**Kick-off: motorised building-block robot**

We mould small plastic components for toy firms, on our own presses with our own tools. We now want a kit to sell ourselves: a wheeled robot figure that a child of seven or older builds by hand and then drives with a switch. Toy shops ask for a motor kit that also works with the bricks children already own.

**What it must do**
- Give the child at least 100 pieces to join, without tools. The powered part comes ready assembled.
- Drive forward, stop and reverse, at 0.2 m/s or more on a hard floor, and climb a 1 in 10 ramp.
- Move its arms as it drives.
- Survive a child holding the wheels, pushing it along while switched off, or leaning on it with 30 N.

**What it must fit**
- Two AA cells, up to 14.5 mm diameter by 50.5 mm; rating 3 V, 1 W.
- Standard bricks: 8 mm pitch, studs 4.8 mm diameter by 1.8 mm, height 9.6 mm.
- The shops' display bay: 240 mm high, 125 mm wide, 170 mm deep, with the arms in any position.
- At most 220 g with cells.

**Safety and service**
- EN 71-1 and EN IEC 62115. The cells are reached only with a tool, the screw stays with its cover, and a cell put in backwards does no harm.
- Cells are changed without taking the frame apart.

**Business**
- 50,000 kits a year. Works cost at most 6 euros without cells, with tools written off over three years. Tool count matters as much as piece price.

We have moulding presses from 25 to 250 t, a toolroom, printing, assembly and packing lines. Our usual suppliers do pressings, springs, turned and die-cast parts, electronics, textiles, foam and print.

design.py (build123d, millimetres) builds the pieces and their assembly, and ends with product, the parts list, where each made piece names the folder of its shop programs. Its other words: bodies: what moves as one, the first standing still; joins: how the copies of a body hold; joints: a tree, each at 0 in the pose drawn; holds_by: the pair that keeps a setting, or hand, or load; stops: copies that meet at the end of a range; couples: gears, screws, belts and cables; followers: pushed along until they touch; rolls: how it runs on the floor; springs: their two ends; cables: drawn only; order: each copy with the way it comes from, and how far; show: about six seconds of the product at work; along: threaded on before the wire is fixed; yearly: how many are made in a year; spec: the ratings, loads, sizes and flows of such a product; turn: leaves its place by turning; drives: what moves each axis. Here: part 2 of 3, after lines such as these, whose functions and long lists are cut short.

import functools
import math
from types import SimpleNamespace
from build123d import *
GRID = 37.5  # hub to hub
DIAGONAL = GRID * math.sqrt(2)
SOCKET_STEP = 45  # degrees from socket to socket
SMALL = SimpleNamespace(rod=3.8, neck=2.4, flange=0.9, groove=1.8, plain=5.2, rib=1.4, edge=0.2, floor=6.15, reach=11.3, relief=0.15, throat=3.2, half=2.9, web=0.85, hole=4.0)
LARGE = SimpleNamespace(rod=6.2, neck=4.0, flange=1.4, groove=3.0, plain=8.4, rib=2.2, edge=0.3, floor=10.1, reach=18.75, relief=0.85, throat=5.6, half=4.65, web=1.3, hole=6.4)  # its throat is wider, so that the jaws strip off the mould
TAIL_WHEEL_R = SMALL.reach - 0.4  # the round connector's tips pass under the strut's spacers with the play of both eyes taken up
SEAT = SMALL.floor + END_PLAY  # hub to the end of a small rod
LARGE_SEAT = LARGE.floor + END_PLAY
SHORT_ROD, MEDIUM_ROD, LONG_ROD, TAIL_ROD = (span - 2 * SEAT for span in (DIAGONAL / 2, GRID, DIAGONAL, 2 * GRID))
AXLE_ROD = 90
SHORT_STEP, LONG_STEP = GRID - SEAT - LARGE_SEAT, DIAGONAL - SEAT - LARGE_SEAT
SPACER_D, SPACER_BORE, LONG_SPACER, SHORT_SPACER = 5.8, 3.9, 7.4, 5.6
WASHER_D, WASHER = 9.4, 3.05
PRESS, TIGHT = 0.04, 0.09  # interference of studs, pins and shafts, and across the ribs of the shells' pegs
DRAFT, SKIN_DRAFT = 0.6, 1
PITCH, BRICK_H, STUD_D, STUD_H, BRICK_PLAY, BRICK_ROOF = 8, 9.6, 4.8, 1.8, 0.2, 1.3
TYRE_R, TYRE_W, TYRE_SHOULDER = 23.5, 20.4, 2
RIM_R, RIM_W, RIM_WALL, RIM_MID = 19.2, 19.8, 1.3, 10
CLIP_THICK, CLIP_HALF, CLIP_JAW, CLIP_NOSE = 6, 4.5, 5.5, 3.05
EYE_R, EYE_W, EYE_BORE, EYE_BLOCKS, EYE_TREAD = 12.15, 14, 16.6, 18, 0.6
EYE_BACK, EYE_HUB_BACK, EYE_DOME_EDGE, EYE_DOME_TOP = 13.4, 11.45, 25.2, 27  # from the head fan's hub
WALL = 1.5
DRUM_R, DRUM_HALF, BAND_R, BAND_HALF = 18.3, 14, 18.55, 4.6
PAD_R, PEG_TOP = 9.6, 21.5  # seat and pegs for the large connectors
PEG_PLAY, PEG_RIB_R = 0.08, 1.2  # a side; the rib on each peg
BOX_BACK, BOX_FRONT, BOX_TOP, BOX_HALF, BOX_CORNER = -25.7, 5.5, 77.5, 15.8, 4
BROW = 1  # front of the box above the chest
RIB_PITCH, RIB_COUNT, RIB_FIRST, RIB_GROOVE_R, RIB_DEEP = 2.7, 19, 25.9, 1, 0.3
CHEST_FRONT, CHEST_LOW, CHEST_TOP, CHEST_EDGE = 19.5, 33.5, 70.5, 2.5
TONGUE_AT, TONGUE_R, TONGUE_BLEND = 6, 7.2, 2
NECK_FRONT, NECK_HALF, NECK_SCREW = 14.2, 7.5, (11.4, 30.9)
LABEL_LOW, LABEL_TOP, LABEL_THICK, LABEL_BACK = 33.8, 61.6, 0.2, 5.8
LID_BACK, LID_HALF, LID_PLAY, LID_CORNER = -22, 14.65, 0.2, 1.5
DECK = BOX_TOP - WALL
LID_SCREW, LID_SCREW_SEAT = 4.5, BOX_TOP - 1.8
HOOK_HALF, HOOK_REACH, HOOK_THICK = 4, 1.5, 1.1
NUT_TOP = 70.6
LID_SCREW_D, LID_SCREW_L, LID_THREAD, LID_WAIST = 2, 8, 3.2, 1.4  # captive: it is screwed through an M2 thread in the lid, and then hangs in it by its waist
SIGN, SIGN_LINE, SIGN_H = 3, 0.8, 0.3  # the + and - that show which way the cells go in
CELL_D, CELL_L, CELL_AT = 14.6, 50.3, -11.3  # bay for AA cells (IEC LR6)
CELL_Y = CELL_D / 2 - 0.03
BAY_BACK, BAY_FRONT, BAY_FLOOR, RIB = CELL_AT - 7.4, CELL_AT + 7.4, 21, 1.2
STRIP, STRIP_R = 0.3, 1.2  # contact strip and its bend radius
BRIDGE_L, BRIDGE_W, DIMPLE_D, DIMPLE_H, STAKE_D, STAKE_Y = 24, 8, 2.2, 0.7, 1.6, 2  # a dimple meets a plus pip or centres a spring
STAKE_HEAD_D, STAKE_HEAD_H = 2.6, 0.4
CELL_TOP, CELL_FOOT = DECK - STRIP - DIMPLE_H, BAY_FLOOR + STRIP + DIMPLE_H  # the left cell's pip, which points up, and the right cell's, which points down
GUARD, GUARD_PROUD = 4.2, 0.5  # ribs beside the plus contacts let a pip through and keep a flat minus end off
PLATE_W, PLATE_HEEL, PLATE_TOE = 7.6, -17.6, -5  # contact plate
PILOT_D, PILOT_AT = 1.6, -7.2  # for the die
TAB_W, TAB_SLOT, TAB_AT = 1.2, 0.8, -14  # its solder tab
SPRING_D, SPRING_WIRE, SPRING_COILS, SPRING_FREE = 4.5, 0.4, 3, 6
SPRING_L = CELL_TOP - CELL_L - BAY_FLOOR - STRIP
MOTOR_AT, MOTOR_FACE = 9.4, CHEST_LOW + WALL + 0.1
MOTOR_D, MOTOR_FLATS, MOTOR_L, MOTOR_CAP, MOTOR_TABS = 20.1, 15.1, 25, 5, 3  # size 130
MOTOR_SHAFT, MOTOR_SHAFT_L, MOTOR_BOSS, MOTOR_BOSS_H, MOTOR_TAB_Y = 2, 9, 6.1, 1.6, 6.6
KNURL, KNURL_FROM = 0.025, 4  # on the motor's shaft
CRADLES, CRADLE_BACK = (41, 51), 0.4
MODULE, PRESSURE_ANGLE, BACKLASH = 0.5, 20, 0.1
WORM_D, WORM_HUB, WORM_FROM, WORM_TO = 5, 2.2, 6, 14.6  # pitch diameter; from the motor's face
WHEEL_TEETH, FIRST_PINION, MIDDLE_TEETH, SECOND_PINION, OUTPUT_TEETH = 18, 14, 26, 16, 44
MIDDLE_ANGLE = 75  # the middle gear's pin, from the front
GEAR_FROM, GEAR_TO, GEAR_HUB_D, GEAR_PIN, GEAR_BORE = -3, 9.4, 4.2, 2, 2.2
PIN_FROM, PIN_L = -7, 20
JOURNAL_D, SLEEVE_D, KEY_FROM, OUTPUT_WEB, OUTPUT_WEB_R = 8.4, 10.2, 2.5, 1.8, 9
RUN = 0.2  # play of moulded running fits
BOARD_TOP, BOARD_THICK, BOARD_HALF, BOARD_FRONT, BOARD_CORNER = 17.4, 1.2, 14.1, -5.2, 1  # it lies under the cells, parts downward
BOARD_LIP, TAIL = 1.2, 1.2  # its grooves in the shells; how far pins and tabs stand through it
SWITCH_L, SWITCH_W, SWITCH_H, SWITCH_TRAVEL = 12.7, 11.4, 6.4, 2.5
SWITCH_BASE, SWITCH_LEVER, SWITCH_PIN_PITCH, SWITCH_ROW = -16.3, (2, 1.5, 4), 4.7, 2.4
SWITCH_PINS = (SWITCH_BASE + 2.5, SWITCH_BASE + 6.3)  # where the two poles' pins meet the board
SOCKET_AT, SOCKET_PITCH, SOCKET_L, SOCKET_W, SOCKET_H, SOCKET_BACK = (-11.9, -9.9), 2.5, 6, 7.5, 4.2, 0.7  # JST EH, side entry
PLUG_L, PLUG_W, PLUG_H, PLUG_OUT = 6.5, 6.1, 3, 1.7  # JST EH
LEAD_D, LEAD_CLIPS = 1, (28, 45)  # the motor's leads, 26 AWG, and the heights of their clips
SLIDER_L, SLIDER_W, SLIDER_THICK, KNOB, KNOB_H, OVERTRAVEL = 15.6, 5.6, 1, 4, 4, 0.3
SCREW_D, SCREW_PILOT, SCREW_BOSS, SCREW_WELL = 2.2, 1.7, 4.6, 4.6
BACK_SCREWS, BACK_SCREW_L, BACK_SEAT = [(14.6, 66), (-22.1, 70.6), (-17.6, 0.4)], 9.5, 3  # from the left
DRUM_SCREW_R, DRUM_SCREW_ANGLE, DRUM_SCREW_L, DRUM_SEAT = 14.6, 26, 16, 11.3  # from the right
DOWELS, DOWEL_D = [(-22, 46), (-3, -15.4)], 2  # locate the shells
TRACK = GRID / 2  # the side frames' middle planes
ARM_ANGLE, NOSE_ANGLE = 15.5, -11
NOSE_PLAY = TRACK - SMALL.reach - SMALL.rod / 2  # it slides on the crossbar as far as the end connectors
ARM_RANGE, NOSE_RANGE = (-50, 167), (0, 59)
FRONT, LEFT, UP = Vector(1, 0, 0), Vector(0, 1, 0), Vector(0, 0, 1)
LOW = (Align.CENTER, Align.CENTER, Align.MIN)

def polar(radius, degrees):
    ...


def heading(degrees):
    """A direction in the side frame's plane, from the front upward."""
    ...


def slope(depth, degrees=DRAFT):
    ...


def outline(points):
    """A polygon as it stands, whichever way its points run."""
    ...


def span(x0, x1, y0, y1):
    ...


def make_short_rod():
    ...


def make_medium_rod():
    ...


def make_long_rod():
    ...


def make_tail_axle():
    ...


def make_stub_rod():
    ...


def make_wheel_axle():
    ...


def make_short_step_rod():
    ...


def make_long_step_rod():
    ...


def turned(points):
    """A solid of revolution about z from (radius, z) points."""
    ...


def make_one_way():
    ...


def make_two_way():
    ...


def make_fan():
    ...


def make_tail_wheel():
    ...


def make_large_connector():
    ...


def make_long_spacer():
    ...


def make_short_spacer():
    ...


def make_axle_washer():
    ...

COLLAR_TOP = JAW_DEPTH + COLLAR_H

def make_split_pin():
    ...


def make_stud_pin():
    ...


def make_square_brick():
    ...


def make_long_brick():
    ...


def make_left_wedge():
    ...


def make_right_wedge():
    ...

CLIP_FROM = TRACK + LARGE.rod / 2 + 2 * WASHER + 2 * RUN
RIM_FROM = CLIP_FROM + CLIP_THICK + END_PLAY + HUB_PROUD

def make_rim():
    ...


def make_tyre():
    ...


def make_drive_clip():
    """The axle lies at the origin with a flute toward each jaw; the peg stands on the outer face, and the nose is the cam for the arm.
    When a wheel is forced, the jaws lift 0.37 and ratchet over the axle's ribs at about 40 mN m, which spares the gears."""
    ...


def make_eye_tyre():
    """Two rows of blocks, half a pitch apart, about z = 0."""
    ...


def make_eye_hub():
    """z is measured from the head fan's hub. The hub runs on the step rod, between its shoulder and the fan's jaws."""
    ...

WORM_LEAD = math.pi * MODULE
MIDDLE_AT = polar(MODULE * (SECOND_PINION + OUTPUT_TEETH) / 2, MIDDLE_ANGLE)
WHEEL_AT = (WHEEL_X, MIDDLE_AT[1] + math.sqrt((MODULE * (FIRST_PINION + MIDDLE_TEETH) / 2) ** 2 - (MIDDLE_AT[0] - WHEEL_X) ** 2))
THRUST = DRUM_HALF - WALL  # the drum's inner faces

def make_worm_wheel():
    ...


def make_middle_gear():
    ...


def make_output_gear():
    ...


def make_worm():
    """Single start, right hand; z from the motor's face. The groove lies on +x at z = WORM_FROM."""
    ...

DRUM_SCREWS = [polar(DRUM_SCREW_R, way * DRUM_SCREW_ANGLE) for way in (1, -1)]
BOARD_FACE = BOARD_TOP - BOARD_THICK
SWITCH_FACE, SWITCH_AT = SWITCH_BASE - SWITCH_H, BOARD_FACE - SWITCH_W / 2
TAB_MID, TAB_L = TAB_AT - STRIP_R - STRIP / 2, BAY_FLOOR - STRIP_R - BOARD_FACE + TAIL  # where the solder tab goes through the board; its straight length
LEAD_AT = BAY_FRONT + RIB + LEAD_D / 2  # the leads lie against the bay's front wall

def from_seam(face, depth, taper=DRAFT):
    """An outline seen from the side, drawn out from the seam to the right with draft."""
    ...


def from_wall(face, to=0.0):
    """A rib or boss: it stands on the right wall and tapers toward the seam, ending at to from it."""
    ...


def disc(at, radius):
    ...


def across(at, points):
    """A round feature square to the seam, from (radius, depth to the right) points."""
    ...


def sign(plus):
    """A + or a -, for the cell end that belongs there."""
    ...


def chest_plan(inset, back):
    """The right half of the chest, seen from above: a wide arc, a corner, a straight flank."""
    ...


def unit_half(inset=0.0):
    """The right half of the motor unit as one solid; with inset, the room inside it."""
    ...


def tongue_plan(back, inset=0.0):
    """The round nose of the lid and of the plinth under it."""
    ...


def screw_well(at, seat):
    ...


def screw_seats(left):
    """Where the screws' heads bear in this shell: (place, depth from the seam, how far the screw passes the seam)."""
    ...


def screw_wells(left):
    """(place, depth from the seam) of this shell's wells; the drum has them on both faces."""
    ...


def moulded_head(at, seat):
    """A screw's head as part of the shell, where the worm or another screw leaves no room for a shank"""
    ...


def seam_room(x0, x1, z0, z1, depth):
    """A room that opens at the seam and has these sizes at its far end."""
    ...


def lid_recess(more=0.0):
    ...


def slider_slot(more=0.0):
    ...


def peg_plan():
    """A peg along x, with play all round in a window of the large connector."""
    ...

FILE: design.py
@functools.cache
def plain_shell():
    """What both shells have alike: skin, ribs, pegs and bearing."""
    low, lip, ledge = SWITCH_AT - SWITCH_W / 2 - 0.05, BOARD_HALF - BOARD_LIP, (BAY_FLOOR + STRIP + 0.1, CELL_FOOT + GUARD_PROUD + 0.1)
    guide = SLIDER_W / 2 + 0.1
    rail = [(BOX_BACK, SWITCH_AT - guide), (SWITCH_FACE, SWITCH_AT - guide), (SWITCH_FACE, low), (SWITCH_BASE, low), (SWITCH_BASE, low + 1.6),
            (SWITCH_BASE + RIB, low + 1.6), (SWITCH_BASE + RIB, low - RIB), (BOX_BACK, low - RIB)]
    with BuildPart() as ribs:
        add([from_wall(span(BAY_FRONT, BAY_FRONT + RIB, BAY_FLOOR - RIB, DECK)),  # cell bay: front, back, floor
             from_wall(span(BAY_BACK - RIB, BAY_BACK, BOARD_TOP + 0.1, DECK - 10)),
             from_wall(span(TAB_AT, BAY_FRONT + RIB / 2, BAY_FLOOR - 1.6, BAY_FLOOR + 0.05)),
             from_wall(span(BAY_BACK - RIB / 2, CELL_AT - GUARD, *ledge)),  # ledges over the contact's heel and toe, which also stop a reversed cell
             from_wall(span(CELL_AT + GUARD, BAY_FRONT + RIB / 2, *ledge)),
             from_wall(span(BOX_BACK, BOARD_FRONT, BOARD_TOP + 0.05, BOARD_TOP + RIB), lip),  # groove for the board
             from_wall(span(BOX_BACK, TAB_MID, BOARD_FACE - RIB, BOARD_FACE - 0.05), lip),
             *[from_wall(span(CRADLE_BACK, CHEST_FRONT, z, z + RIB)) for z in (MOTOR_FACE - RIB, *CRADLES, MOTOR_FACE + MOTOR_L)],  # the leads run behind the cradle
             from_wall(outline(rail)),  # switch pocket: its rail, the slider's upper guide, its end
             from_wall(span(BOX_BACK, SWITCH_FACE, SWITCH_AT + guide, SWITCH_AT + guide + RIB)),
             from_wall(span(SWITCH_BASE - 3 * RIB, SWITCH_BASE - 2 * RIB, low - 0.5, SWITCH_AT + 2), SWITCH_L / 2 + 0.05),
             from_wall(span(LID_SCREW - 3.6, LID_SCREW + 3.6, NUT_TOP - 3, DECK)),  # block for the lid's nut
             *[from_wall(disc(at, SCREW_BOSS / 2 + 0.15)) for at in (*BACK_SCREWS, *DRUM_SCREWS)],
             *[from_wall(disc(at, DOWEL_D / 2 + 1.4)) for at in DOWELS]])
        add(unit_half(WALL / 2), mode=Mode.INTERSECT)
    with BuildPart() as pegs:  # a seat, and a peg for every second window of the large connector
        add(across((0, 0), [(0, DRUM_HALF - 0.5), (PAD_R, DRUM_HALF - 0.5), (PAD_R - 0.1, TRACK - LARGE.rod / 2), (0, TRACK - LARGE.rod / 2)]))
        for start, length, taper in ((DRUM_HALF, TRACK - DRUM_HALF, 0), (TRACK, PEG_TOP - TRACK, 2)):  # straight where they grip, then a lead-in
            with BuildSketch(Plane.XZ.offset(start)):
                with PolarLocations(0, 4, start_angle=SOCKET_STEP):
                    add(peg_plan())
            extrude(amount=length, taper=taper)
        for k in range(4):  # only these ribs grip, each on the middle of a socket's floor, which springs: the connector goes on and off with about 25 N
            at = polar(LARGE.floor - LARGE.web + TIGHT / 2 - PEG_RIB_R, SOCKET_STEP + k * 90)
            add(across(at, [(0, DRUM_HALF), (PEG_RIB_R, DRUM_HALF), (PEG_RIB_R, TRACK), (PEG_RIB_R - 0.3, TRACK + 1.2), (0, TRACK + 1.2)]))
    r = (JOURNAL_D + RUN) / 2
    with BuildPart() as shell:
        add(unit_half())
        add([unit_half(WALL), rib_grooves()], mode=Mode.SUBTRACT)
        add([ribs.part, pegs.part, moulded_head(NECK_SCREW, NECK_HALF)])
        add([across((0, 0), [(0, 0), (r + 0.3, 0), (r + 0.3, THRUST), (r, THRUST + 0.3), (r + slope(PEG_TOP - THRUST, SKIN_DRAFT), PEG_TOP), (0, PEG_TOP)]), *shell_rooms()], mode=Mode.SUBTRACT)
    return shell.part


def shell_half(left):
    """A shell as it would lie on the right; left gives the left one's bosses and holes."""
    pin_end, boss_end = (PIN_FROM + PIN_L + 0.3, GEAR_TO + RUN) if left else (-PIN_FROM, RUN - GEAR_FROM)
    pin, dowel, clear, pilot = (GEAR_PIN + (0.05 if left else -PRESS / 2)) / 2, DOWEL_D / 2, SCREW_D / 2 + 0.1, SCREW_PILOT / 2
    seats = screw_wells(left)
    with BuildPart() as bosses:
        add([*[from_wall(disc(at, GEAR_HUB_D / 2 + 0.15), boss_end) for at in (WHEEL_AT, MIDDLE_AT)],
             *[from_wall(disc(at, SCREW_WELL / 2 + 1.15), seat - WALL if seat > 2 * WALL else 0) for at, seat in seats]])
        if not left:  # clips for the motor's leads
            add([from_wall(span(LEAD_AT + LEAD_D / 2 - 0.05, LEAD_AT + LEAD_D / 2 + RIB, z, z + 3), BOX_HALF - WALL - 4 * LEAD_D) for z in LEAD_CLIPS])
        add(unit_half(WALL / 2), mode=Mode.INTERSECT)
    with BuildPart() as shell:
        add(plain_shell())
        add(bosses.part)
        with BuildSketch(Plane.XZ.offset(BOX_HALF - WALL - SIGN_H)):  # at the bay's mouth: the end of the cell that points up
            with Locations((BAY_FRONT - SIGN / 2 - 0.6, DECK - 2 * WALL - SIGN)):
                add(sign(left))
        extrude(amount=2 * SIGN_H)
        add([*[across(at, [(0, boss_end), (pin + 0.3, boss_end), (pin, boss_end + 0.3), (pin, pin_end), (0, pin_end)]) for at in (WHEEL_AT, MIDDLE_AT)],
             *[screw_well(at, seat) for at, seat in seats],
             *[across(at, [(0, 0), (clear + slope(seat, SKIN_DRAFT), 0), (clear, seat + 1), (0, seat + 1)]) for at, seat, _ in screw_seats(left)],
             *[across(at, [(0, 0), (clear, 0), (pilot + slope(grip) / 2, 0.5), (pilot - slope(grip), grip + 1.5), (0, grip + 1.5)]) for at, _, grip in screw_seats(not left)]], mode=Mode.SUBTRACT)
        if left:
            add([moulded_head(at, DRUM_SEAT) for at in DRUM_SCREWS])
            add([across(at, [(0, 0), (dowel + 0.3, 0), (dowel + 0.05, 0.3), (dowel + 0.05, 3), (0, 3)]) for at in DOWELS], mode=Mode.SUBTRACT)
        else:
            add([across(at, [(0, 0.5), (dowel, 0.5), (dowel, -2.1), (dowel - 0.3, -2.5), (0, -2.5)]) for at in DOWELS])
    return shell.part


def rib_grooves():
    """The round grooves between the ribs on the box's flank; they run round its corner."""
    out = RIB_GROOVE_R - RIB_DEEP
    with BuildPart() as grooves:
        with BuildLine(Plane.XY.offset(RIB_FIRST)) as path:
            FilletPolyline((BOX_FRONT + 1, -BOX_HALF - out), (BOX_BACK - out + slope(BOX_HALF), -BOX_HALF - out),
                           (BOX_BACK - out + slope(BOX_HALF - BOX_CORNER - 1), BOX_CORNER + 1 - BOX_HALF), radius=BOX_CORNER + out)
        with BuildSketch(Plane((BOX_FRONT + 1, -BOX_HALF - out, RIB_FIRST), x_dir=UP, z_dir=FRONT)):
            Circle(RIB_GROOVE_R)
        groove = sweep(path=path.line, mode=Mode.PRIVATE)
        with Locations(*[(0, 0, k * RIB_PITCH) for k in range(RIB_COUNT)]):
            add(groove)
    return grooves.part


@functools.cache
def shell_rooms():
    """What both shells keep free for the cells, the lid, the nut, the motor and the slider."""
    flat, r = MOTOR_FLATS / 2 + 0.05, MOTOR_D / 2 + 0.05
    with BuildPart() as motor:
        with Locations((MOTOR_AT, 0, MOTOR_FACE + 0.5)):
            Cylinder(r, MOTOR_L - 1, align=LOW)
        add(from_seam(span(MOTOR_AT - flat - slope(flat), MOTOR_AT + flat + slope(flat), MOTOR_FACE, MOTOR_FACE + MOTOR_L), BOX_HALF), mode=Mode.INTERSECT)
        with Locations((MOTOR_AT, 0, MOTOR_FACE - RIB - 0.5)):
            Cylinder(MOTOR_BOSS / 2 + 0.05, MOTOR_L + 2 * RIB + 1, align=LOW)
        add(from_seam(span(MOTOR_AT - 1.4, MOTOR_AT + 1.4, MOTOR_FACE + MOTOR_L - 0.5, MOTOR_FACE + MOTOR_L + RIB + 0.5), MOTOR_TAB_Y + 0.8))
    with BuildPart() as cells:
        with Locations((CELL_AT, -CELL_Y, CELL_FOOT + GUARD_PROUD + 0.2)):
            Cylinder(CELL_D / 2 + 0.03, DECK - CELL_FOOT - GUARD_PROUD, align=LOW)
        add(seam_room(BAY_BACK + 0.04, BAY_FRONT - 0.04, DECK - 2 * WALL, DECK + 0.5, BOX_HALF - WALL - 0.05))
    with BuildPart() as nut:
        with BuildSketch(Plane.XY.offset(NUT_TOP)):
            with Locations((LID_SCREW, 0)):
                RegularPolygon(2.08, 6, major_radius=False, rotation=30)
        extrude(amount=-1.7)
        with Locations((LID_SCREW, 0, NUT_TOP - 4)):
            Cylinder(1.2, BOX_TOP - NUT_TOP + 4, align=LOW)
        with Locations((LID_SCREW, 0, NUT_TOP + WALL)):  # room for the screw to swing with the lid
            Cylinder(2, 2 * WALL, align=LOW)
        with Locations((LID_SCREW, 0, LID_SCREW_SEAT - RIB)):
            Cylinder(3.4, 2 * WALL, align=LOW)
        add(from_seam(span(LID_SCREW - 1.3, LID_SCREW + 1.3, NUT_TOP - 4, NUT_TOP - 1.65), BOX_HALF - 2 * WALL))  # cores the block
    hook = seam_room(LID_BACK - HOOK_REACH - 0.3, BAY_BACK + 0.5, DECK - WALL - 0.3, DECK, HOOK_HALF + RUN)
    return motor.part, cells.part, nut.part, hook, slider_slot(), lid_recess()


def make_right_shell():
    return shell_half(False)


def make_left_shell():
    with BuildPart() as shell:
        add(shell_half(True))
        mirror(about=Plane.XZ, mode=Mode.REPLACE)
    return shell.part


def lid(stake, hole=LID_SCREW_D):
    """The battery lid, with stake (a solid that hangs from z = 0) at each hole of the bridge. The screw's hole is tapped."""
    seat = LID_SCREW_SEAT
    with BuildPart() as part:
        with BuildSketch(Plane.XY.offset(DECK)) as plan:
            add(span(LID_BACK + LID_PLAY, BROW, LID_PLAY - LID_HALF, LID_HALF - LID_PLAY))
            add(tongue_plan(0))
            fillet([v for v in plan.vertices() if abs(v.X - BROW) < 0.01], TONGUE_BLEND)
            fillet(plan.vertices().group_by(Axis.X)[0], LID_CORNER)
        extrude(amount=WALL)
        fillet(part.faces().sort_by(Axis.Z)[-1].edges(), 0.5)
        with BuildSketch(Plane.XY.offset(DECK)):  # ribs beside the plus contact, which stop a reversed cell
            with Locations((CELL_AT, CELL_Y)):
                with GridLocations(2 * GUARD + RIB, 0, 2, 1):
                    Rectangle(RIB, CELL_Y)
        extrude(amount=CELL_TOP - GUARD_PROUD - DECK, taper=SKIN_DRAFT)
        with BuildSketch(Plane.XY.offset(DECK)):  # the end of the cell that each contact takes
            for side in (1, -1):
                with Locations((CELL_AT + GUARD + RIB + SIGN, side * CELL_Y)):
                    add(sign(side > 0), rotation=90)
        extrude(amount=SIGN_H, mode=Mode.SUBTRACT)
        with BuildSketch(Plane.XZ):  # hook under the shells' rim
            x = LID_BACK - HOOK_REACH
            add(outline([(x, DECK - HOOK_THICK), (LID_BACK + 1.4, DECK - HOOK_THICK), (LID_BACK + 1.4, DECK + 0.5), (LID_BACK + LID_PLAY, DECK + 0.5),
                         (LID_BACK + LID_PLAY, DECK), (x + 0.3, DECK), (x, DECK - 0.3)]))
        extrude(amount=HOOK_HALF, both=True)
        with Locations((LID_SCREW, 0)):  # well for the screw
            add(turned([(0, seat - RIB), (3.2, seat - RIB), (3.2, DECK + 0.5), (0, DECK + 0.5)]))
            add(turned([(0, seat - RIB), (hole / 2, seat - RIB), (hole / 2, seat), (2.2, seat), (2.3, BOX_TOP), (0, BOX_TOP)]), mode=Mode.SUBTRACT)
        with BuildSketch(Plane.XY.offset(BOX_TOP)):  # nail nick round the screw
            with Locations((LID_SCREW, 0)):
                Circle(5.6)
            with Locations((LID_SCREW - 1.1, 0)):
                Circle(5.9, mode=Mode.SUBTRACT)
        extrude(amount=-0.4, mode=Mode.SUBTRACT)
        with Locations((CELL_AT, STAKE_Y, DECK), (CELL_AT, -STAKE_Y, DECK)):
            add(stake)
    return part.part


def make_battery_lid():
    r, head = STAKE_D / 2, STAKE_HEAD_D / 2
    return lid(turned([(0, 0.1), (r, 0.1), (r, -STRIP), (head, -STRIP), (head, -STRIP - STAKE_HEAD_H), (0, -STRIP - STAKE_HEAD_H)]))  # staked over the bridge


def make_label():
    with BuildPart() as label:
        with BuildSketch(Plane.XY.offset(LABEL_LOW)):
            add(chest_plan(-LABEL_THICK, LABEL_BACK))
            add(chest_plan(0, 0), mode=Mode.SUBTRACT)
            mirror(about=Plane.XZ)
        extrude(amount=LABEL_TOP - LABEL_LOW)
    return label.part


def make_slider():
    """It sits on the switch's lever; z = 0 is its face toward the switch."""
    with BuildPart() as slider:
        with BuildSketch():
            RectangleRounded(SLIDER_L, SLIDER_W, 0.6)
        extrude(amount=SLIDER_THICK)
        with BuildSketch(Plane.XY.offset(SLIDER_THICK)):
            RectangleRounded(KNOB, KNOB, 0.4)
        extrude(amount=KNOB_H, taper=DRAFT)
        chamfer(slider.faces().sort_by(Axis.Z)[-1].edges(), 0.3)
        Box(SWITCH_LEVER[0] - PRESS, SWITCH_LEVER[1] - PRESS, SWITCH_LEVER[2] - 0.15, align=LOW, mode=Mode.SUBTRACT)
    return slider.part


def dimple(top, high, foot):
    return turned([(0, foot), (top / 2 + high, foot), (top / 2, foot + high), (0, foot + high)])


def make_bridge():
    """Joins the two cells under the lid: one dimple meets the left cell's pip, the other centres the right cell's spring. They rise to +z."""
    with BuildPart() as bridge:
        with BuildSketch():
            RectangleRounded(BRIDGE_L, BRIDGE_W, 1.5)
            with GridLocations(2 * STAKE_Y, 0, 2, 1):
                Circle(STAKE_D / 2 + 0.05, mode=Mode.SUBTRACT)
        extrude(amount=STRIP)
        with GridLocations(2 * CELL_Y, 0, 2, 1):
            add(dimple(DIMPLE_D, DIMPLE_H, STRIP))
            add(dimple(DIMPLE_D, DIMPLE_H, 0), mode=Mode.SUBTRACT)
    return bridge.part


def strip(start, toward, moves, width):
    """Bent strip by its middle line in the xz plane: moves are lengths or (angle,) bends."""
    with BuildPart() as part:
        with BuildSketch(Plane.XZ):
            with BuildLine():
                ends = []
                for side in (STRIP / 2, -STRIP / 2):
                    first = at = Vector(start) + Vector(toward).rotate(Axis.Z, 90) * side
                    along = Vector(toward)
                    for move in moves:
                        if isinstance(move, tuple):
                            edge = JernArc(at, along, STRIP_R + STRIP / 2 - side * math.copysign(1, move[0]), move[0])
                        else:
                            edge = Line(at, at + along * move)
                        at, along = edge @ 1, edge % 1
                    ends.append((first, at))
                for pair in zip(*ends):
                    Line(*pair)
            make_face()
        extrude(amount=width / 2, both=True)
    return part.part


def plate_outline(tab_end):
    """The contact plate, flat, with its solder tab ending at tab_end."""
    half, notch = PLATE_W / 2, TAB_W / 2 + TAB_SLOT
    side = [(PLATE_TOE, half), (PLATE_HEEL, half), (PLATE_HEEL, notch), (TAB_AT + 0.2, notch), (TAB_AT + 0.2, TAB_W / 2), (tab_end, TAB_W / 2)]
    return side + [(x, -y) for x, y in side[::-1]]


def make_contact_plate():
    """In the frame's x; z = 0 is the bay's floor. The solder tab bends down through the board; the dimple meets a pip or centres a spring."""
    with BuildPart() as plate:
        extrude(outline(plate_outline(TAB_AT + 0.1)), STRIP)
        add(strip((TAB_AT + 0.3, STRIP / 2), (-1, 0), [0.3, (90,), TAB_L], TAB_W))
        with Locations((PILOT_AT, 0)):
            Cylinder(PILOT_D / 2, 1, mode=Mode.SUBTRACT)
        with Locations((CELL_AT, 0)):
            add(dimple(DIMPLE_D, DIMPLE_H, STRIP))
            add(dimple(DIMPLE_D, DIMPLE_H, 0), mode=Mode.SUBTRACT)
    return plate.part


def board_holes():
    """(x, y in the frame, diameter) for the contacts (plus first), the switch and the motor's socket."""
    return {"contacts": [(TAB_MID, side * CELL_Y, 1.4) for side in (-1, 1)],
            "switch": [(x, column * SWITCH_PIN_PITCH, 1.3) for x in SWITCH_PINS for column in (-1, 0, 1)],
            "socket": [(SOCKET_AT[0], SOCKET_AT[1] + side * SOCKET_PITCH / 2, 1) for side in (-1, 1)]}


def make_switch_board():
    """Carries the contacts, a resettable fuse, the reversing switch and the motor's socket. It lies upside down: its y is the frame's -y."""
    with BuildPart() as board:
        with BuildSketch():
            with Locations(((SWITCH_FACE + BOARD_FRONT) / 2, 0)):
                RectangleRounded(BOARD_FRONT - SWITCH_FACE, 2 * BOARD_HALF, BOARD_CORNER)
            for holes in board_holes().values():
                for x, y, d in holes:
                    with Locations((x, -y)):
                        Circle(d / 2, mode=Mode.SUBTRACT)
        extrude(amount=BOARD_THICK)
    return board.part


def make_cell_spring():
    with BuildPart() as spring:
        with BuildSketch():
            Circle(SPRING_D / 2)
            Circle(SPRING_D / 2 - SPRING_WIRE, mode=Mode.SUBTRACT)
        extrude(amount=SPRING_L)
    return spring.part


# ================================================================ bought parts

def motor_can(width, top, length):
    with BuildSketch(Plane.XY.offset(top)) as plan:
        Circle(width / 2)
        Rectangle(width + 1, MOTOR_FLATS + width - MOTOR_D, mode=Mode.INTERSECT)
    return extrude(plan.sketch, -length)


def make_motor():
    top = Align.CENTER, Align.CENTER, Align.MAX
    with BuildPart() as motor:
        add(motor_can(MOTOR_D, 0, MOTOR_L - MOTOR_CAP))
        fillet(motor.faces().sort_by(Axis.Z)[-1].edges(), 0.9)
        add(motor_can(MOTOR_D - 1, MOTOR_CAP - MOTOR_L, MOTOR_CAP))  # plastic end cap
        Cylinder(MOTOR_BOSS / 2, MOTOR_BOSS_H, align=LOW)
        Cylinder(MOTOR_SHAFT / 2 + 0.02, 2 * MOTOR_BOSS_H + 2, mode=Mode.SUBTRACT)
        with Locations((0, 0, -MOTOR_L)):
            Cylinder(MOTOR_BOSS / 2, MOTOR_TABS / 2, align=top)  # rear bearing
            with GridLocations(2 * MOTOR_TAB_Y, 0, 2, 1):
                Box(0.4, 2, MOTOR_TABS, align=top)  # terminals
    return motor.part


def make_motor_shaft():
    with BuildPart() as shaft:
        with Locations((0, 0, -MOTOR_BOSS_H - 0.9)):
            Cylinder(MOTOR_SHAFT / 2, MOTOR_SHAFT_L + MOTOR_BOSS_H + 0.9, align=LOW)
        chamfer(shaft.edges().group_by(Axis.Z)[-1], 0.2)
        with BuildSketch(Plane.XY.offset(KNURL_FROM)):  # straight knurl
            with PolarLocations(MOTOR_SHAFT / 2 + KNURL - 0.15, 10):
                Circle(0.15)
        extrude(amount=MOTOR_SHAFT_L - 0.5 - KNURL_FROM)
    return shaft.part


def bent_pin(start, corner, end, width, thick):
    """A terminal that leaves its part along x and turns up through the board; start and end are its two ends, corner its bend."""
    with BuildPart() as pin:
        with BuildSketch(Plane.XZ):
            add(span(min(start, corner[0] - thick / 2), max(start, corner[0] + thick / 2), corner[1] - thick / 2, corner[1] + thick / 2))
            add(span(corner[0] - thick / 2, corner[0] + thick / 2, corner[1], end))
        extrude(amount=width / 2, both=True)
    return pin.part


def make_switch():
    """In frame coordinates: it hangs under the board with its lever to the back."""
    with BuildPart() as body:
        with Locations(((SWITCH_FACE + SWITCH_BASE) / 2, 0, SWITCH_AT)):
            Box(SWITCH_H, SWITCH_L, SWITCH_W)
        with Locations((SWITCH_FACE, 0, SWITCH_AT)):
            Box(2, SWITCH_LEVER[0] + 2 * SWITCH_TRAVEL, SWITCH_LEVER[1] + 0.2, mode=Mode.SUBTRACT)
        for x, row in zip(SWITCH_PINS, (1, -1)):
            with GridLocations(0, SWITCH_PIN_PITCH, 1, 3):
                add(bent_pin(SWITCH_BASE - 1, (x, SWITCH_AT + row * SWITCH_ROW), BOARD_TOP + TAIL, 1, 0.6))
    return body.part


def make_switch_lever():
    with BuildPart() as lever:
        with Locations((0, 0, SWITCH_H - 0.95)):
            Box(SWITCH_LEVER[0], SWITCH_LEVER[1], SWITCH_LEVER[2] + 0.95, align=LOW)
    return lever.part


def leaded_disc(at, normal, diameter, thick, leads):
    """A dipped disc with wire leads of 0.5, each through its points."""
    with BuildPart() as part:
        with Locations(Plane(at, z_dir=normal)):
            Cylinder(diameter / 2, thick)
        fillet(part.edges().filter_by(GeomType.CIRCLE), 0.4 * thick)
        for points in leads:
            with BuildLine() as path:
                FilletPolyline(*points, radius=0.6) if len(points) > 2 else Line(*points)
            with BuildSketch(Plane(points[0], z_dir=Vector(points[1]) - Vector(points[0]))):
                Circle(0.25)
            sweep(path=path.line)
    return part.part


TERMINAL = MOTOR_FACE + MOTOR_L + MOTOR_TABS - 0.7
SOCKET_MOUTH, SOCKET_MID = SOCKET_AT[0] + SOCKET_BACK + SOCKET_L, BOARD_FACE - SOCKET_H / 2


def plug_body(play):
    """In frame coordinates, with its key, which lets it in one way round only."""
    with BuildPart() as body:
        with Locations((SOCKET_MOUTH + PLUG_OUT - PLUG_L / 2, SOCKET_AT[1], SOCKET_MID)):
            Box(PLUG_L, PLUG_W + 2 * play, PLUG_H + 2 * play)
            with Locations((0, PLUG_W / 2 - 1, -PLUG_H / 2)):
                Box(PLUG_L, 0.8 + 2 * play, 1.2 + 2 * play)
        with Locations((SOCKET_MOUTH - 2, SOCKET_AT[1] - 0.5, SOCKET_MID - PLUG_H / 2)):  # catch
            Box(1 + 2 * play, 2 + 2 * play, 0.8 + 8 * play)
    return body.part


def make_motor_socket():
    """In frame coordinates: under the board, open to the front."""
    with BuildPart() as socket:
        with Locations((SOCKET_MOUTH - SOCKET_L / 2, SOCKET_AT[1], SOCKET_MID)):
            Box(SOCKET_L, SOCKET_W, SOCKET_H)
        add(plug_body(0.05), mode=Mode.SUBTRACT)
        with Locations(*[(0, y) for _, y, _ in board_holes()["socket"]]):
            add(bent_pin(SOCKET_MOUTH - 1.5, (SOCKET_AT[0], SOCKET_MID), BOARD_TOP + TAIL, 0.6, 0.6))
    return socket.part


def make_motor_plug():
    with BuildPart() as plug:
        add(plug_body(0))
        with Locations(*[(SOCKET_MOUTH - PLUG_L / 2 - 1, y, SOCKET_MID) for _, y, _ in board_holes()["socket"]]):
            Box(PLUG_L, 0.6, 0.6, mode=Mode.SUBTRACT)
    return plug.part


def make_capacitor():
    """In frame coordinates: across the motor's terminals."""
    x, z, y = MOTOR_AT - 5.4, TERMINAL + 0.6, MOTOR_TAB_Y - 0.2
    return leaded_disc((x, 0, z), UP, 4.4, 2, [[(x + 0.5, way, z), (MOTOR_AT, way * 3.5, z - 0.6), (MOTOR_AT, way * y, z - 0.6)] for way in (1, -1)])


def make_cell():
    with BuildPart() as cell:
        add(turned([(0, 0), (6.75, 0), (7.15, 0.5), (7.15, 48.6), (6.75, 49.1), (2.55, 49.1), (2.55, CELL_L), (0, CELL_L)]))
    return cell.part


def tapping_screw(length):
    with BuildPart() as screw:
        add(turned([(0, -length), (0.2, -length), (SCREW_D / 2, 1.76 - length), (SCREW_D / 2, 0), (2.1, 0), (2.1, 1.05), (1.4, 1.8), (0, 1.8)]))
        add(cross_recess(1.8), mode=Mode.SUBTRACT)
    return screw.part


def cross_recess(top):
    with BuildPart() as recess:
        with Locations((0, 0, top)):
            Box(2.2, 0.5, 2)
            Box(0.5, 2.2, 2)
    return recess.part


def make_back_screw():
    return tapping_screw(BACK_SCREW_L)


def make_drum_screw():
    return tapping_screw(DRUM_SCREW_L)


def make_lid_screw():
    with BuildPart() as screw:
        tip, r, waist = -LID_SCREW_L, LID_SCREW_D / 2, LID_WAIST / 2
        add(turned([(0, tip), (r - 0.25, tip), (r, tip + 0.25), (r, tip + LID_THREAD), (waist, tip + LID_THREAD), (waist, 0), (2, 0), (2, 0.7), (1.2, 1.6), (0, 1.6)]))
        add(cross_recess(1.6), mode=Mode.SUBTRACT)
    return screw.part


def make_lid_nut():
    with BuildPart() as nut:
        with BuildSketch():
            RegularPolygon(2, 6, major_radius=False)
            Circle(1, mode=Mode.SUBTRACT)
        extrude(amount=1.6)
    return nut.part


def make_gear_pin():
    r = GEAR_PIN / 2
    with BuildPart() as pin:
        add(turned([(0, 0), (r - 0.2, 0), (r, 0.2), (r, PIN_L - 0.2), (r - 0.2, PIN_L), (0, PIN_L)]))
    return pin.part


# ================================================================ where everything stands

TAIL_AT = Vector(0, 0, 2 * GRID) + heading(225) * (DIAGONAL + GRID)
LEAN = math.degrees(math.atan2(TAIL_AT.Z, -TAIL_AT.X) + math.asin((TYRE_R - TAIL_WHEEL_R) / TAIL_AT.length))  # until the tail wheels stand on the floor
FRAME = Pos(0, 0, TYRE_R) * Rot(0, -LEAN, 0)
PLACES, JOINS, ELBOWS, BODIES = {}, [], [], {"frame": []}


def point(at):
    return [round(v, 4) for v in (FRAME * Pos(*Vector(at))).position]


def way(direction):
    return [round(v, 5) for v in Vector(direction).rotate(Axis.Y, -LEAN)]

def put(piece, at=(0, 0, 0), x=FRONT, z=UP, body="frame"):
    """Places a copy by its origin and axes in frame coordinates, and gives its name."""
    PLACES.setdefault(piece, []).append(FRAME * Plane(at, x_dir=x, z_dir=z).location)
    name = f"{piece}-{len(PLACES[piece])}"
    BODIES.setdefault(body, []).append(name)
    return name


def join(how, first, *others):
    JOINS.extend([first, other, how] for other in others)


def step(copies, direction=None, travel=12):
    copies = [copies] if isinstance(copies, str) else list(copies)
    return {"put": copies, **({"from": way(direction), "travel": travel} if direction else {})}


def group(name, steps, direction, travel=12):
    """Builds steps aside, then puts them on as one."""
    return [{"group": name, "steps": steps}, step("@" + name, direction, travel)]


def plug(piece, hub, direction, normal, sockets, seat=SEAT, body="frame"):
    """A rod that starts in a socket at hub and is snapped into sockets; normal is square to it."""
    rod = put(piece, hub + direction * seat, normal, direction, body)
    join("snap", rod, *sockets)
    return rod


def thread(spacers, start, direction, normal, body="frame"):
    """Spacers in a row from start; gives the steps that slide them on from the far end."""
    steps = []
    for piece in spacers:
        steps.append(step(put(piece, start, normal, direction, body), direction, 65))
        start += direction * ({"Long spacer": LONG_SPACER, "Short spacer": SHORT_SPACER}[piece] + 0.02)
    return steps


def meshed(angle, driver, follower, toward):
    """Where a tooth of the follower points, if one of the driver's points to angle and the follower lies toward."""
    return toward + 180 + 180 / follower - (angle - toward) * driver / follower


def at_side(place, y=0.0):
    return Vector(place[0], y, place[1])


SPRING_FEET = ((-CELL_Y, CELL_FOOT + CELL_L), (CELL_Y, BAY_FLOOR + STRIP))  # a spring at each minus end: the right one in the lid, the left one on the floor


def motor_unit():
    right, left = put("Right shell"), put("Left shell")
    plus, minus = (put("Contact plate", (0, s * CELL_Y, BAY_FLOOR)) for s in (-1, 1))
    springs = [put("Cell spring", (CELL_AT, y, z)) for y, z in SPRING_FEET]
    pins = [put("Gear pin", at_side(at, PIN_FROM), FRONT, LEFT) for at in (WHEEL_AT, MIDDLE_AT)]
    middle_turn = meshed(45, OUTPUT_TEETH, SECOND_PINION, MIDDLE_ANGLE)
    wheel_turn = meshed(middle_turn, MIDDLE_TEETH, FIRST_PINION, math.degrees(math.atan2(WHEEL_AT[1] - MIDDLE_AT[1], WHEEL_AT[0] - MIDDLE_AT[0])))
    tooth = MOTOR_FACE - WHEEL_AT[1] - math.radians(wheel_turn) * MODULE * WHEEL_TEETH / 2  # a tooth of the wheel, along the worm
    output = put("Output gear", (0, 0, 0), heading(45), LEFT, "axle")
    middle = put("Middle gear", at_side(MIDDLE_AT), heading(middle_turn), LEFT, "middle gear")
    wheel = put("Worm wheel", at_side(WHEEL_AT), heading(wheel_turn), LEFT, "worm wheel")
    face = (MOTOR_AT, 0, MOTOR_FACE)
    motor, shaft = put("Motor", face, LEFT, -UP), put("Motor shaft", face, LEFT, -UP, "rotor")
    worm = put("Worm", face, (-FRONT).rotate(Axis.Z, 360 * (tooth - WORM_FROM) / WORM_LEAD), -UP, "rotor")
    capacitor, lead_plug = put("Capacitor"), put("Motor plug")
    board, socket = put("Switch board", (0, 0, BOARD_TOP), FRONT, -UP), put("Motor socket")
    switch, lever = put("Switch"), put("Switch lever", (SWITCH_BASE, 0, SWITCH_AT), LEFT, -FRONT, "slider")
    slider = put("Slider", (SWITCH_FACE - 0.15, 0, SWITCH_AT), LEFT, -FRONT, "slider")
    nut = put("Lid nut", (LID_SCREW, 0, NUT_TOP), LEFT, -UP)
    backs = [put("Back screw", at_side(at, seat), FRONT, LEFT) for at, seat, _ in screw_seats(True)]
    drums = [put("Drum screw", at_side(at, -seat), FRONT, -LEFT) for at, seat, _ in screw_seats(False)]
    cells = [put("Cell", (CELL_AT, -CELL_Y, CELL_FOOT + CELL_L), FRONT, -UP), put("Cell", (CELL_AT, CELL_Y, CELL_TOP - CELL_L))]
    cover, bridge = put("Battery lid"), put("Bridge", (CELL_AT, 0, DECK), LEFT, -UP)
    screw, label = put("Lid screw", (LID_SCREW, 0, LID_SCREW_SEAT)), put("Label")
    join("press", right, *pins)
    join("press", worm, shaft)
    join("press", slider, lever)
    join("solder", springs[0], bridge)
    join("solder", springs[1], minus)
    join("solder", capacitor, motor)
    join("solder", board, plus, minus, switch, socket)
    join("snap", lead_plug, socket)
    join("stake", cover, bridge)
    join("glue", label, right, left)  # self-adhesive; it is peeled off to part the shells
    return [  # board and motor are soldered, plugged together and tried on the bench; nothing is soldered in the shells
        step(right), step(pins, LEFT, 20),
        *group("motor with worm", [step([motor, shaft]), step(worm, -UP), step(capacitor, UP)], LEFT, 25),
        *group("switch board", [step(board), step([switch, lever], -UP), step(socket, -UP), step(plus, UP),
                                *group("minus contact", [step(minus), step(springs[1], UP, 5)], UP), step(slider, -FRONT), step(lead_plug, FRONT)], LEFT, 35),
        step(wheel, LEFT, 20), step(middle, LEFT, 20), step(output, LEFT, 35),  # worm, teeth, pins and journals get 0.2 g of silicone grease with PTFE
        step(nut, LEFT), step(left, LEFT, 30),
        step(backs, LEFT, 25), step(drums, -LEFT, 25), step(cells[0], UP, 60), step(cells[1], UP, 60),
        {"group": "lid", "steps": [step(cover), *group("sprung bridge", [step(bridge), step(springs[0], -UP, 5)], -UP, 5)]},
        {"put": ["@lid"], "turn": {"at": point((LID_BACK + LID_PLAY, 0, DECK)), "axis": way(-LEFT), "angle": 8}, "path": [way(heading(8) * 2), way(UP * 10)]},  # hooked in, then swung down
        step(screw, UP), step(label, FRONT, 20),
    ]


def side_frame(side):
    """Upright, stay, brace and strut of one side (-1 right, 1 left); gives its steps and the copies that others snap to."""
    out, name = LEFT * side, "left" if side > 0 else "right"
    foot = out * TRACK
    shoulder, neck = foot + UP * GRID, foot + UP * 2 * GRID
    knee, tail, strut = shoulder - FRONT * GRID, foot + TAIL_AT, heading(225)
    hub = put("Large connector", foot, FRONT, LEFT)
    shoulder_fan = put("Fan", shoulder, UP, UP.cross(out))
    neck_fan = put("Fan", neck, UP, -LEFT)
    knee_fan = put("Fan", knee, -strut, LEFT)
    bearing = put("One-way", tail, -strut, LEFT)
    cap = put("One-way", knee + FRONT * DIAGONAL, -FRONT, LEFT)
    post = plug("Short step rod", foot, UP, LEFT, [hub, shoulder_fan], LARGE_SEAT)
    brace = plug("Long step rod", foot, heading(135), LEFT, [hub, knee_fan], LARGE_SEAT)
    stub = plug("Stub rod", foot, heading(-45), LEFT, [hub], LARGE_SEAT)
    upright = plug("Medium rod", shoulder, UP, LEFT, [shoulder_fan, neck_fan])
    stay = plug("Long rod", knee, FRONT, LEFT, [knee_fan, cap])
    diagonal = plug("Long rod", neck, strut, LEFT, [neck_fan, knee_fan])
    leg = plug("Medium rod", knee, strut, LEFT, [knee_fan, bearing])
    pivot = plug("Short rod", shoulder, out, FRONT, [shoulder_fan])
    peg = plug("Short rod", neck, UP, LEFT, [neck_fan])
    join("press", hub, "Left shell-1" if side > 0 else "Right shell-1")
    clear = SMALL.reach + 0.03
    steps = [
        step(shoulder_fan), step(post, FRONT), step(pivot, FRONT),
        *group(name + " upright", [step(upright), *thread(["Long spacer"] * 2, shoulder + UP * clear, UP, LEFT)], FRONT),
        *group(name + " stay", [step(stay), *thread(["Short spacer"] * 3 + ["Long spacer"], knee + FRONT * (clear - 0.02), FRONT, LEFT)], -FRONT, 15),
        step(cap, -out), step(hub, -out), step(neck_fan, out), step(knee_fan, out), step([brace, stub, diagonal, peg], out),
        *group(name + " strut", [step(leg), *thread(["Long spacer"] * 2, knee + strut * clear, strut, LEFT)], out),
        step(bearing, out),
    ]
    return group(name + " frame", steps, out, 70), pivot, peg


def tail_axle():
    axle = put("Tail axle", TAIL_AT - LEFT * TAIL_ROD / 2, heading(-LEAN), LEFT, "tail axle")
    first = TAIL_AT - LEFT * (TRACK - SMALL.rod / 2 - 0.05)
    before = [step(axle, LEFT, 70), *thread(["Short spacer", "Long spacer", "Short spacer", "Long spacer", "Long spacer"], first, LEFT, FRONT, "tail axle")]
    after = []
    for side, name in SIDES:
        out = LEFT * side
        wheel = put("Tail wheel", TAIL_AT + out * (TRACK + SMALL.rod / 2 + GRID - SMALL.reach) / 2, heading(-LEAN), LEFT, name + " tail wheel")
        cap = put("One-way", TAIL_AT + out * GRID, -out, heading(-LEAN), "tail axle")
        join("snap", cap, axle)
        after += [step(wheel, out), step(cap, heading(-LEAN))]
    return before, after


def wheels():
    axle = put("Wheel axle", -LEFT * AXLE_ROD / 2, heading(45), LEFT, "axle")
    steps = [step(axle, LEFT, 70)]
    for side, name in SIDES:
        out = LEFT * side
        washers = [put("Axle washer", out * (TRACK + LARGE.rod / 2 + RUN + k * (WASHER + 0.05)), FRONT, out, "axle") for k in range(2)]
        clip = put("Drive clip", out * (CLIP_FROM + CLIP_THICK / 2), -FRONT, out, "axle")
        rim, tyre = put("Rim", out * RIM_FROM, FRONT, out, "axle"), put("Tyre", out * (RIM_FROM + RIM_MID), FRONT, out, "axle")
        join("snap", clip, axle)
        join("snap", rim, axle)
        join("press", rim, clip)
        join("press", tyre, rim)
        steps += [*[step(w, out, 25) for w in washers], step(clip, -FRONT), *group(name + " wheel", [step(rim), step(tyre, out, 25)], out, 25)]
    return steps


CROSSBAR, HEAD = UP * (2 * GRID + DIAGONAL / 4), UP * (2 * GRID + DIAGONAL / 2)
PIN_REACH = SEAT + COLLAR_TOP  # hub to the brick on a pin


def crossbar_and_nose():
    ends = [put("One-way", CROSSBAR + LEFT * side * TRACK, -LEFT * side, UP) for side, _ in SIDES]
    bar = plug("Medium rod", CROSSBAR - LEFT * TRACK, LEFT, FRONT, ends)
    ahead = heading(NOSE_ANGLE)
    eye = put("One-way", CROSSBAR, ahead, LEFT, "nose")
    pin = plug("Split pin", CROSSBAR, ahead, LEFT, [eye], body="nose")
    nose = put("Square brick", CROSSBAR + ahead * PIN_REACH, LEFT, ahead, "nose")
    join("press", nose, pin)
    return group("crossbar", [step(bar), *group("nose", [step(eye), step(pin, LEFT), step(nose, ahead)], LEFT, 25), step(ends, UP)], UP, 20)


def head(pegs):
    steps, stud_pins = [], []
    for (side, name), peg in zip(SIDES, pegs):
        out, body = LEFT * side, name + " eye"
        at = HEAD + out * TRACK
        fan = put("Fan", at, UP, LEFT)
        pupil = put("Short step rod", at + FRONT * (SEAT + SHORT_STEP), LEFT, -FRONT)
        hub, tyre = put("Eye hub", at, UP, FRONT, body), put("Eye tyre", at + FRONT * (EYE_BACK + EYE_W / 2), UP, FRONT, body)
        stud_pins.append(plug("Stud pin", at, UP, FRONT, [fan]))
        join("snap", fan, peg, pupil)
        join("press", tyre, hub)
        steps += [step(fan, out), step(stud_pins[-1], out), *group(body, [step(pupil), step(hub, -FRONT, 20), step(tyre, FRONT, 20)], out, 25)]
    brim = HEAD + UP * PIN_REACH
    tie = put("Long brick", brim - FRONT * PITCH / 2 - UP * BRICK_H)
    wedges = [put(piece, brim - FRONT * PITCH) for piece in ("Right wedge", "Left wedge")]
    crown = put("Square brick", brim - FRONT * PITCH / 2 + UP * BRICK_H)
    foot = brim - FRONT * PITCH / 2 + UP * (2 * BRICK_H + PIN_REACH)
    fan, tip = put("Fan", foot, UP, -LEFT), put("One-way", foot + UP * DIAGONAL, -UP, FRONT)
    pin, mast = plug("Split pin", foot, -UP, FRONT, [fan]), plug("Long rod", foot, UP, LEFT, [fan, tip])
    for wedge, stud_pin in zip(wedges, stud_pins):
        join("press", wedge, tie, crown, stud_pin)
    join("press", pin, crown)
    beads = thread(["Short spacer"] * 4 + ["Long spacer"], foot + UP * (SMALL.reach + 0.03), UP, LEFT)
    antenna = group("antenna", [step(fan), step([pin, mast], LEFT), *beads, step(tip, FRONT)], UP, 15)
    return steps + group("hat", [step(tie), *[step(w, UP) for w in wedges], step(crown, UP), *antenna], UP, 25)


ARM_PLANE = TRACK + SMALL.reach + SMALL.rod / 2 + 0.05


def arm(side, name, pivot):
    out, body = LEFT * side, name + " arm"
    at, ahead, below = UP * GRID + out * ARM_PLANE, heading(ARM_ANGLE), heading(ARM_ANGLE - SOCKET_STEP)
    wrist = at + ahead * DIAGONAL
    hub, hand, elbow = put("Two-way", at, ahead, LEFT, body), put("Fan", wrist, ahead, -LEFT, body), put("One-way", at + below * GRID, -below, LEFT, body)
    rods = [plug("Long rod", at, ahead, LEFT, [hub, hand], body=body), plug("Medium rod", at, below, LEFT, [hub, elbow], body=body)]
    fingers = [plug("Short rod", wrist, heading(ARM_ANGLE + k * SOCKET_STEP), LEFT, [hand], body=body) for k in range(3)]
    cap = put("One-way", UP * GRID + out * (TRACK + DIAGONAL / 2), -out, FRONT)
    join("snap", cap, pivot)
    ELBOWS.append(elbow)
    return [*group(body, [step(hub), step(rods, out), step([hand, elbow], out), step(fingers, out)], out), step(cap, FRONT)]


SIDES = ((-1, "right"), (1, "left"))
UNIT_STEPS = motor_unit()
(RIGHT_STEPS, LEFT_STEPS), PIVOTS, NECK_PEGS = zip(*[side_frame(side) for side, _ in SIDES])
TAIL_BEFORE, TAIL_AFTER = tail_axle()
ORDER = [*UNIT_STEPS, *RIGHT_STEPS, *TAIL_BEFORE, *LEFT_STEPS, *TAIL_AFTER, *wheels(), *crossbar_and_nose(), *head(NECK_PEGS),
         *[s for (side, name), pivot in zip(SIDES, PIVOTS) for s in arm(side, name, pivot)]]


def copies(name, piece):
    return [place * piece for place in PLACES[name]]


if __name__ == "__main__":
    assembly = Compound(children=[
        *copies("Right shell", make_right_shell()),  # Right shell
        *copies("Left shell", make_left_shell()),  # Left shell
        *copies("Battery lid", make_battery_lid()),  # Battery lid
        *copies("Label", make_label()),  # Label
        *copies("Slider", make_slider()),  # Slider
        *copies("Contact plate", make_contact_plate()),  # Contact plate
        *copies("Cell spring", make_cell_spring()),  # Cell spring
        *copies("Bridge", make_bridge()),  # Bridge
        *copies("Worm", make_worm()),  # Worm
        *copies("Worm wheel", make_worm_wheel()),  # Worm wheel
        *copies("Middle gear", make_middle_gear()),  # Middle gear
        *copies("Output gear", make_output_gear()),  # Output gear
        *copies("Gear pin", make_gear_pin()),  # Gear pin
        *copies("Motor", make_motor()),  # Motor
        *copies("Motor shaft", make_motor_shaft()),  # Motor shaft
        *copies("Switch", make_switch()),  # Switch
        *copies("Switch lever", make_switch_lever()),  # Switch lever
        *copies("Switch board", make_switch_board()),  # Switch board
        *copies("Motor socket", make_motor_socket()),  # Motor socket
        *copies("Motor plug", make_motor_plug()),  # Motor plug
        *copies("Capacitor", make_capacitor()),  # Capacitor
        *copies("Cell", make_cell()),  # Cell
        *copies("Back screw", make_back_screw()),  # Back screw
        *copies("Drum screw", make_drum_screw()),  # Drum screw
        *copies("Lid screw", make_lid_screw()),  # Lid screw
        *copies("Lid nut", make_lid_nut()),  # Lid nut
        *copies("Large connector", make_large_connector()),  # Large connector
        *copies("Fan", make_fan()),  # Fan
        *copies("One-way", make_one_way()),  # One-way
        *copies("Two-way", make_two_way()),  # Two-way
        *copies("Tail wheel", make_tail_wheel()),  # Tail wheel
        *copies("Short rod", make_short_rod()),  # Short rod
        *copies("Medium rod", make_medium_rod()),  # Medium rod
        *copies("Long rod", make_long_rod()),  # Long rod
        *copies("Tail axle", make_tail_axle()),  # Tail axle
        *copies("Stub rod", make_stub_rod()),  # Stub rod
        *copies("Short step rod", make_short_step_rod()),  # Short step rod
        *copies("Long step rod", make_long_step_rod()),  # Long step rod
        *copies("Wheel axle", make_wheel_axle()),  # Wheel axle
        *copies("Long spacer", make_long_spacer()),  # Long spacer
        *copies("Short spacer", make_short_spacer()),  # Short spacer
        *copies("Axle washer", make_axle_washer()),  # Axle washer
        *copies("Drive clip", make_drive_clip()),  # Drive clip
        *copies("Rim", make_rim()),  # Rim
        *copies("Tyre", make_tyre()),  # Tyre
        *copies("Eye hub", make_eye_hub()),  # Eye hub
        *copies("Eye tyre", make_eye_tyre()),  # Eye tyre
        *copies("Split pin", make_split_pin()),  # Split pin
        *copies("Stud pin", make_stud_pin()),  # Stud pin
        *copies("Square brick", make_square_brick()),  # Square brick
        *copies("Long brick", make_long_brick()),  # Long brick
        *copies("Left wedge", make_left_wedge()),  # Left wedge
        *copies("Right wedge", make_right_wedge()),  # Right wedge
    ])

ACETAL, GREY, RED, GREEN, YELLOW, BLUE = "acetal (POM)", "#a4a6a9 plastic", "#cf1f26 plastic", "#1d9a45 plastic", "#f6c714 plastic", "#1f66b5 plastic"
ORANGE, BLACK, LIGHT_GREY, NATURAL = "#f28322 plastic", "#26272a plastic", "#b9bbbe plastic", "#efece2 plastic"
MADE = {
    "Right shell": ("ABS", GREY), "Left shell": ("ABS", GREY), "Battery lid": ("ABS", GREY), "Label": ("PET", "#27539b plastic"), "Slider": ("ABS", BLACK),
    "Contact plate": ("steel DC01", "nickel"), "Cell spring": ("spring steel", "nickel"), "Bridge": ("steel DC01", "nickel"), "Switch board": ("FR4", "green plastic"),
    "Worm": (ACETAL, NATURAL), "Worm wheel": ("PA6", NATURAL), "Middle gear": (ACETAL, NATURAL), "Output gear": ("PA6", NATURAL),
    "Large connector": (ACETAL, YELLOW), "Fan": (ACETAL, RED), "One-way": (ACETAL, GREEN), "Two-way": (ACETAL, ORANGE), "Tail wheel": (ACETAL, BLACK),
    "Short rod": (ACETAL, BLACK), "Medium rod": (ACETAL, YELLOW), "Long rod": (ACETAL, LIGHT_GREY), "Tail axle": (ACETAL, RED), "Stub rod": (ACETAL, GREEN),
    "Short step rod": (ACETAL, RED), "Long step rod": (ACETAL, "#9ccb3b plastic"), "Wheel axle": (ACETAL, YELLOW),
    "Long spacer": ("ABS", "#2a78c8 plastic"), "Short spacer": ("ABS", "#62b8dc plastic"), "Axle washer": ("ABS", "#1b86c4 plastic"), "Drive clip": (ACETAL, "#c39a6b plastic"),
    "Rim": ("ABS", GREY), "Tyre": ("TPE", "#303032 rubber"), "Eye hub": ("ABS", BLACK), "Eye tyre": ("TPE", "#45bdea rubber"),
    "Split pin": (ACETAL, ORANGE), "Stud pin": (ACETAL, ORANGE), "Square brick": ("ABS", BLUE), "Long brick": ("ABS", BLUE), "Left wedge": ("ABS", BLUE), "Right wedge": ("ABS", BLUE),
}
MOTOR_NAME, SWITCH_NAME = "small brushed DC motor 130, 3 V, 12000 rpm, knurled shaft", "slide switch DPDT on-off-on, right angle, 12.7 x 11.4, 2.5 mm travel, 28 V DC 4 A"
PIECES = {name: {"folder": name.lower().replace(" ", "_").replace("-", "_"), "material": material, "finish": finish} for name, (material, finish) in MADE.items()}
PIECES["Battery lid"]["set"] = PIECES["Label"]["flexible"] = True
PIECES |= {
    "Motor": {"bought": MOTOR_NAME, "material": "steel", "finish": "zinc steel", "grams": 16.6},
    "Motor shaft": {"bought": MOTOR_NAME, "material": "steel", "finish": "steel", "grams": 0.27},
    "Switch": {"bought": SWITCH_NAME, "material": "zinc steel", "finish": "zinc steel", "grams": 2.6},
    "Switch lever": {"bought": SWITCH_NAME, "material": "pom", "finish": "black plastic", "grams": 0.04},
    "Motor socket": {"bought": "board connector JST EH, side entry, 2 pins, 2.5 mm pitch, keyed, 3 A", "material": "PA6", "finish": NATURAL, "grams": 0.2},
    "Motor plug": {"bought": "cable plug JST EH with crimped contacts, 2 pins, 2.5 mm pitch, keyed, 3 A", "material": "PA6", "finish": NATURAL, "grams": 0.15},
    "Capacitor": {"bought": "ceramic disc capacitor 100 nF 50 V", "material": "tinned copper", "finish": "#c8742c plastic", "grams": 0.15},
    "Cell": {"bought": "CELL AA", "grams": 23}, "Gear pin": {"bought": "ISO2338 2x20"}, "Back screw": {"bought": "TAPPING 2.2x9.5"}, "Drum screw": {"bought": "TAPPING 2.2x16"},
    "Lid screw": {"bought": "captive pan head screw M2x8, cross recess, shank waisted to 1.4", "material": "steel", "finish": "zinc steel", "grams": 0.25,
                  "threads": [{"male": True, "d": LID_SCREW_D, "pitch": 0.4, "from": [0, 0, LID_THREAD - LID_SCREW_L], "to": [0, 0, -LID_SCREW_L]}]},
    "Lid nut": {"bought": "ISO4032 M2"},
}


def hinge(name, at, axis, on="frame", **more):
    return {"name": name, "type": "hinge", "on": on, "moves": name, "at": point(at), "axis": way(axis), **more}


def motor_lead(colour, side):
    """From the plug, through both clips behind the motor, and in a loop that leaves slack to the terminal on that side."""
    pin, clipped, top = SOCKET_AT[1] + side * SOCKET_PITCH / 2, WALL - BOX_HALF + (1.6 + 0.6 * side) * LEAD_D, MOTOR_FACE + MOTOR_L
    out, bend = SOCKET_MOUTH + PLUG_OUT, 3.5 * LEAD_D
    turn = [((out + polar(bend, a - 90)[0], pin, SOCKET_MID + bend + polar(bend, a - 90)[1]), heading(a)) for a in (0, 45, 90)]
    over = [((LEAD_AT + 0.8, -7, top - 1), (0, 0.6, 1)), ((LEAD_AT + 1.2, 1.5, TERMINAL + 1.5), LEFT), ((LEAD_AT + 6.4, MOTOR_TAB_Y, TERMINAL + 0.6), (1, 0, -0.2))]
    near = [((LEAD_AT + 0.2, clipped + 0.5, top - 2), UP), ((LEAD_AT + 5, clipped + 3, TERMINAL + 1), (1, 0.5, 0))]
    through = [*turn, ((LEAD_AT, clipped, LEAD_CLIPS[0] - 1), UP), ((LEAD_AT, clipped, LEAD_CLIPS[1] + 4), UP),
               *(over if side > 0 else near), ((MOTOR_AT - 1, side * MOTOR_TAB_Y, TERMINAL), (1, 0.3 * (side < 0), -0.1))]
    return {"d": LEAD_D, "finish": colour + " plastic", "through": [["frame", point(at), way(Vector(toward).normalized())] for at, toward in through]}


product = {
    "name": "Building-kit robot",
    "yearly": 50000,
    "pieces": PIECES,
    "bodies": BODIES,  # spacers and washers spin loose on their rods, but are counted to the rod's body
    "joins": JOINS,
    "joints": [
        hinge("axle", (0, 0, 0), LEFT),
        hinge("middle gear", at_side(MIDDLE_AT), LEFT),
        hinge("worm wheel", at_side(WHEEL_AT), LEFT),
        hinge("rotor", (MOTOR_AT, 0, MOTOR_FACE), UP),
        {"name": "slider", "type": "slide", "on": "frame", "moves": "slider", "at": point((SWITCH_FACE, 0, SWITCH_AT)), "axis": way(LEFT), "range": [-SWITCH_TRAVEL, SWITCH_TRAVEL],
         "holds_by": ["Switch lever-1", "Switch-1"]},
        hinge("tail axle", TAIL_AT, LEFT),
        *[hinge(name + " tail wheel", TAIL_AT + LEFT * side * (TRACK + SMALL.rod), LEFT, "tail axle") for side, name in SIDES],
        # The arms swing freely. Let go, each falls until its lower link lies on the drive clip, whose nose lifts it once a wheel turn.
        *[hinge(name + " arm", UP * GRID + LEFT * side * ARM_PLANE, -LEFT, range=list(ARM_RANGE), holds_by="posed") for side, name in SIDES],
        *[hinge(name + " eye", HEAD + LEFT * side * TRACK + FRONT * (EYE_BACK + EYE_W / 2), FRONT) for side, name in SIDES],
        hinge("nose", CROSSBAR, -LEFT, range={"turn": list(NOSE_RANGE), "slide": [-NOSE_PLAY, NOSE_PLAY]}, holds_by="hand") | {"type": "turn-slide"},
    ],
    "stops": [{"joint": "slider", "at": side * SWITCH_TRAVEL, "between": ["Switch lever-1", "Switch-1"]} for side, _ in SIDES],
    "springs": [{"copy": f"Cell spring-{k + 1}", "from": ["frame", point((CELL_AT, y, z))], "to": ["frame", point((CELL_AT, y, z + SPRING_L))]} for k, (y, z) in enumerate(SPRING_FEET)],
    "followers": [{"joint": name + " arm", "between": [ELBOWS[k], f"Drive clip-{k + 1}"], "toward": -1} for k, (_, name) in enumerate(SIDES)],
    "couples": [  # listed from the axle back to the motor; the power runs the other way
        {"follows": "middle gear", "drive": "axle", "ratio": -OUTPUT_TEETH / SECOND_PINION, "between": ["Middle gear-1", "Output gear-1"]},
        {"follows": "worm wheel", "drive": "middle gear", "ratio": -MIDDLE_TEETH / FIRST_PINION, "between": ["Worm wheel-1", "Middle gear-1"]},
        {"follows": "rotor", "drive": "worm wheel", "ratio": WHEEL_TEETH, "between": ["Worm-1", "Worm wheel-1"]},
    ],
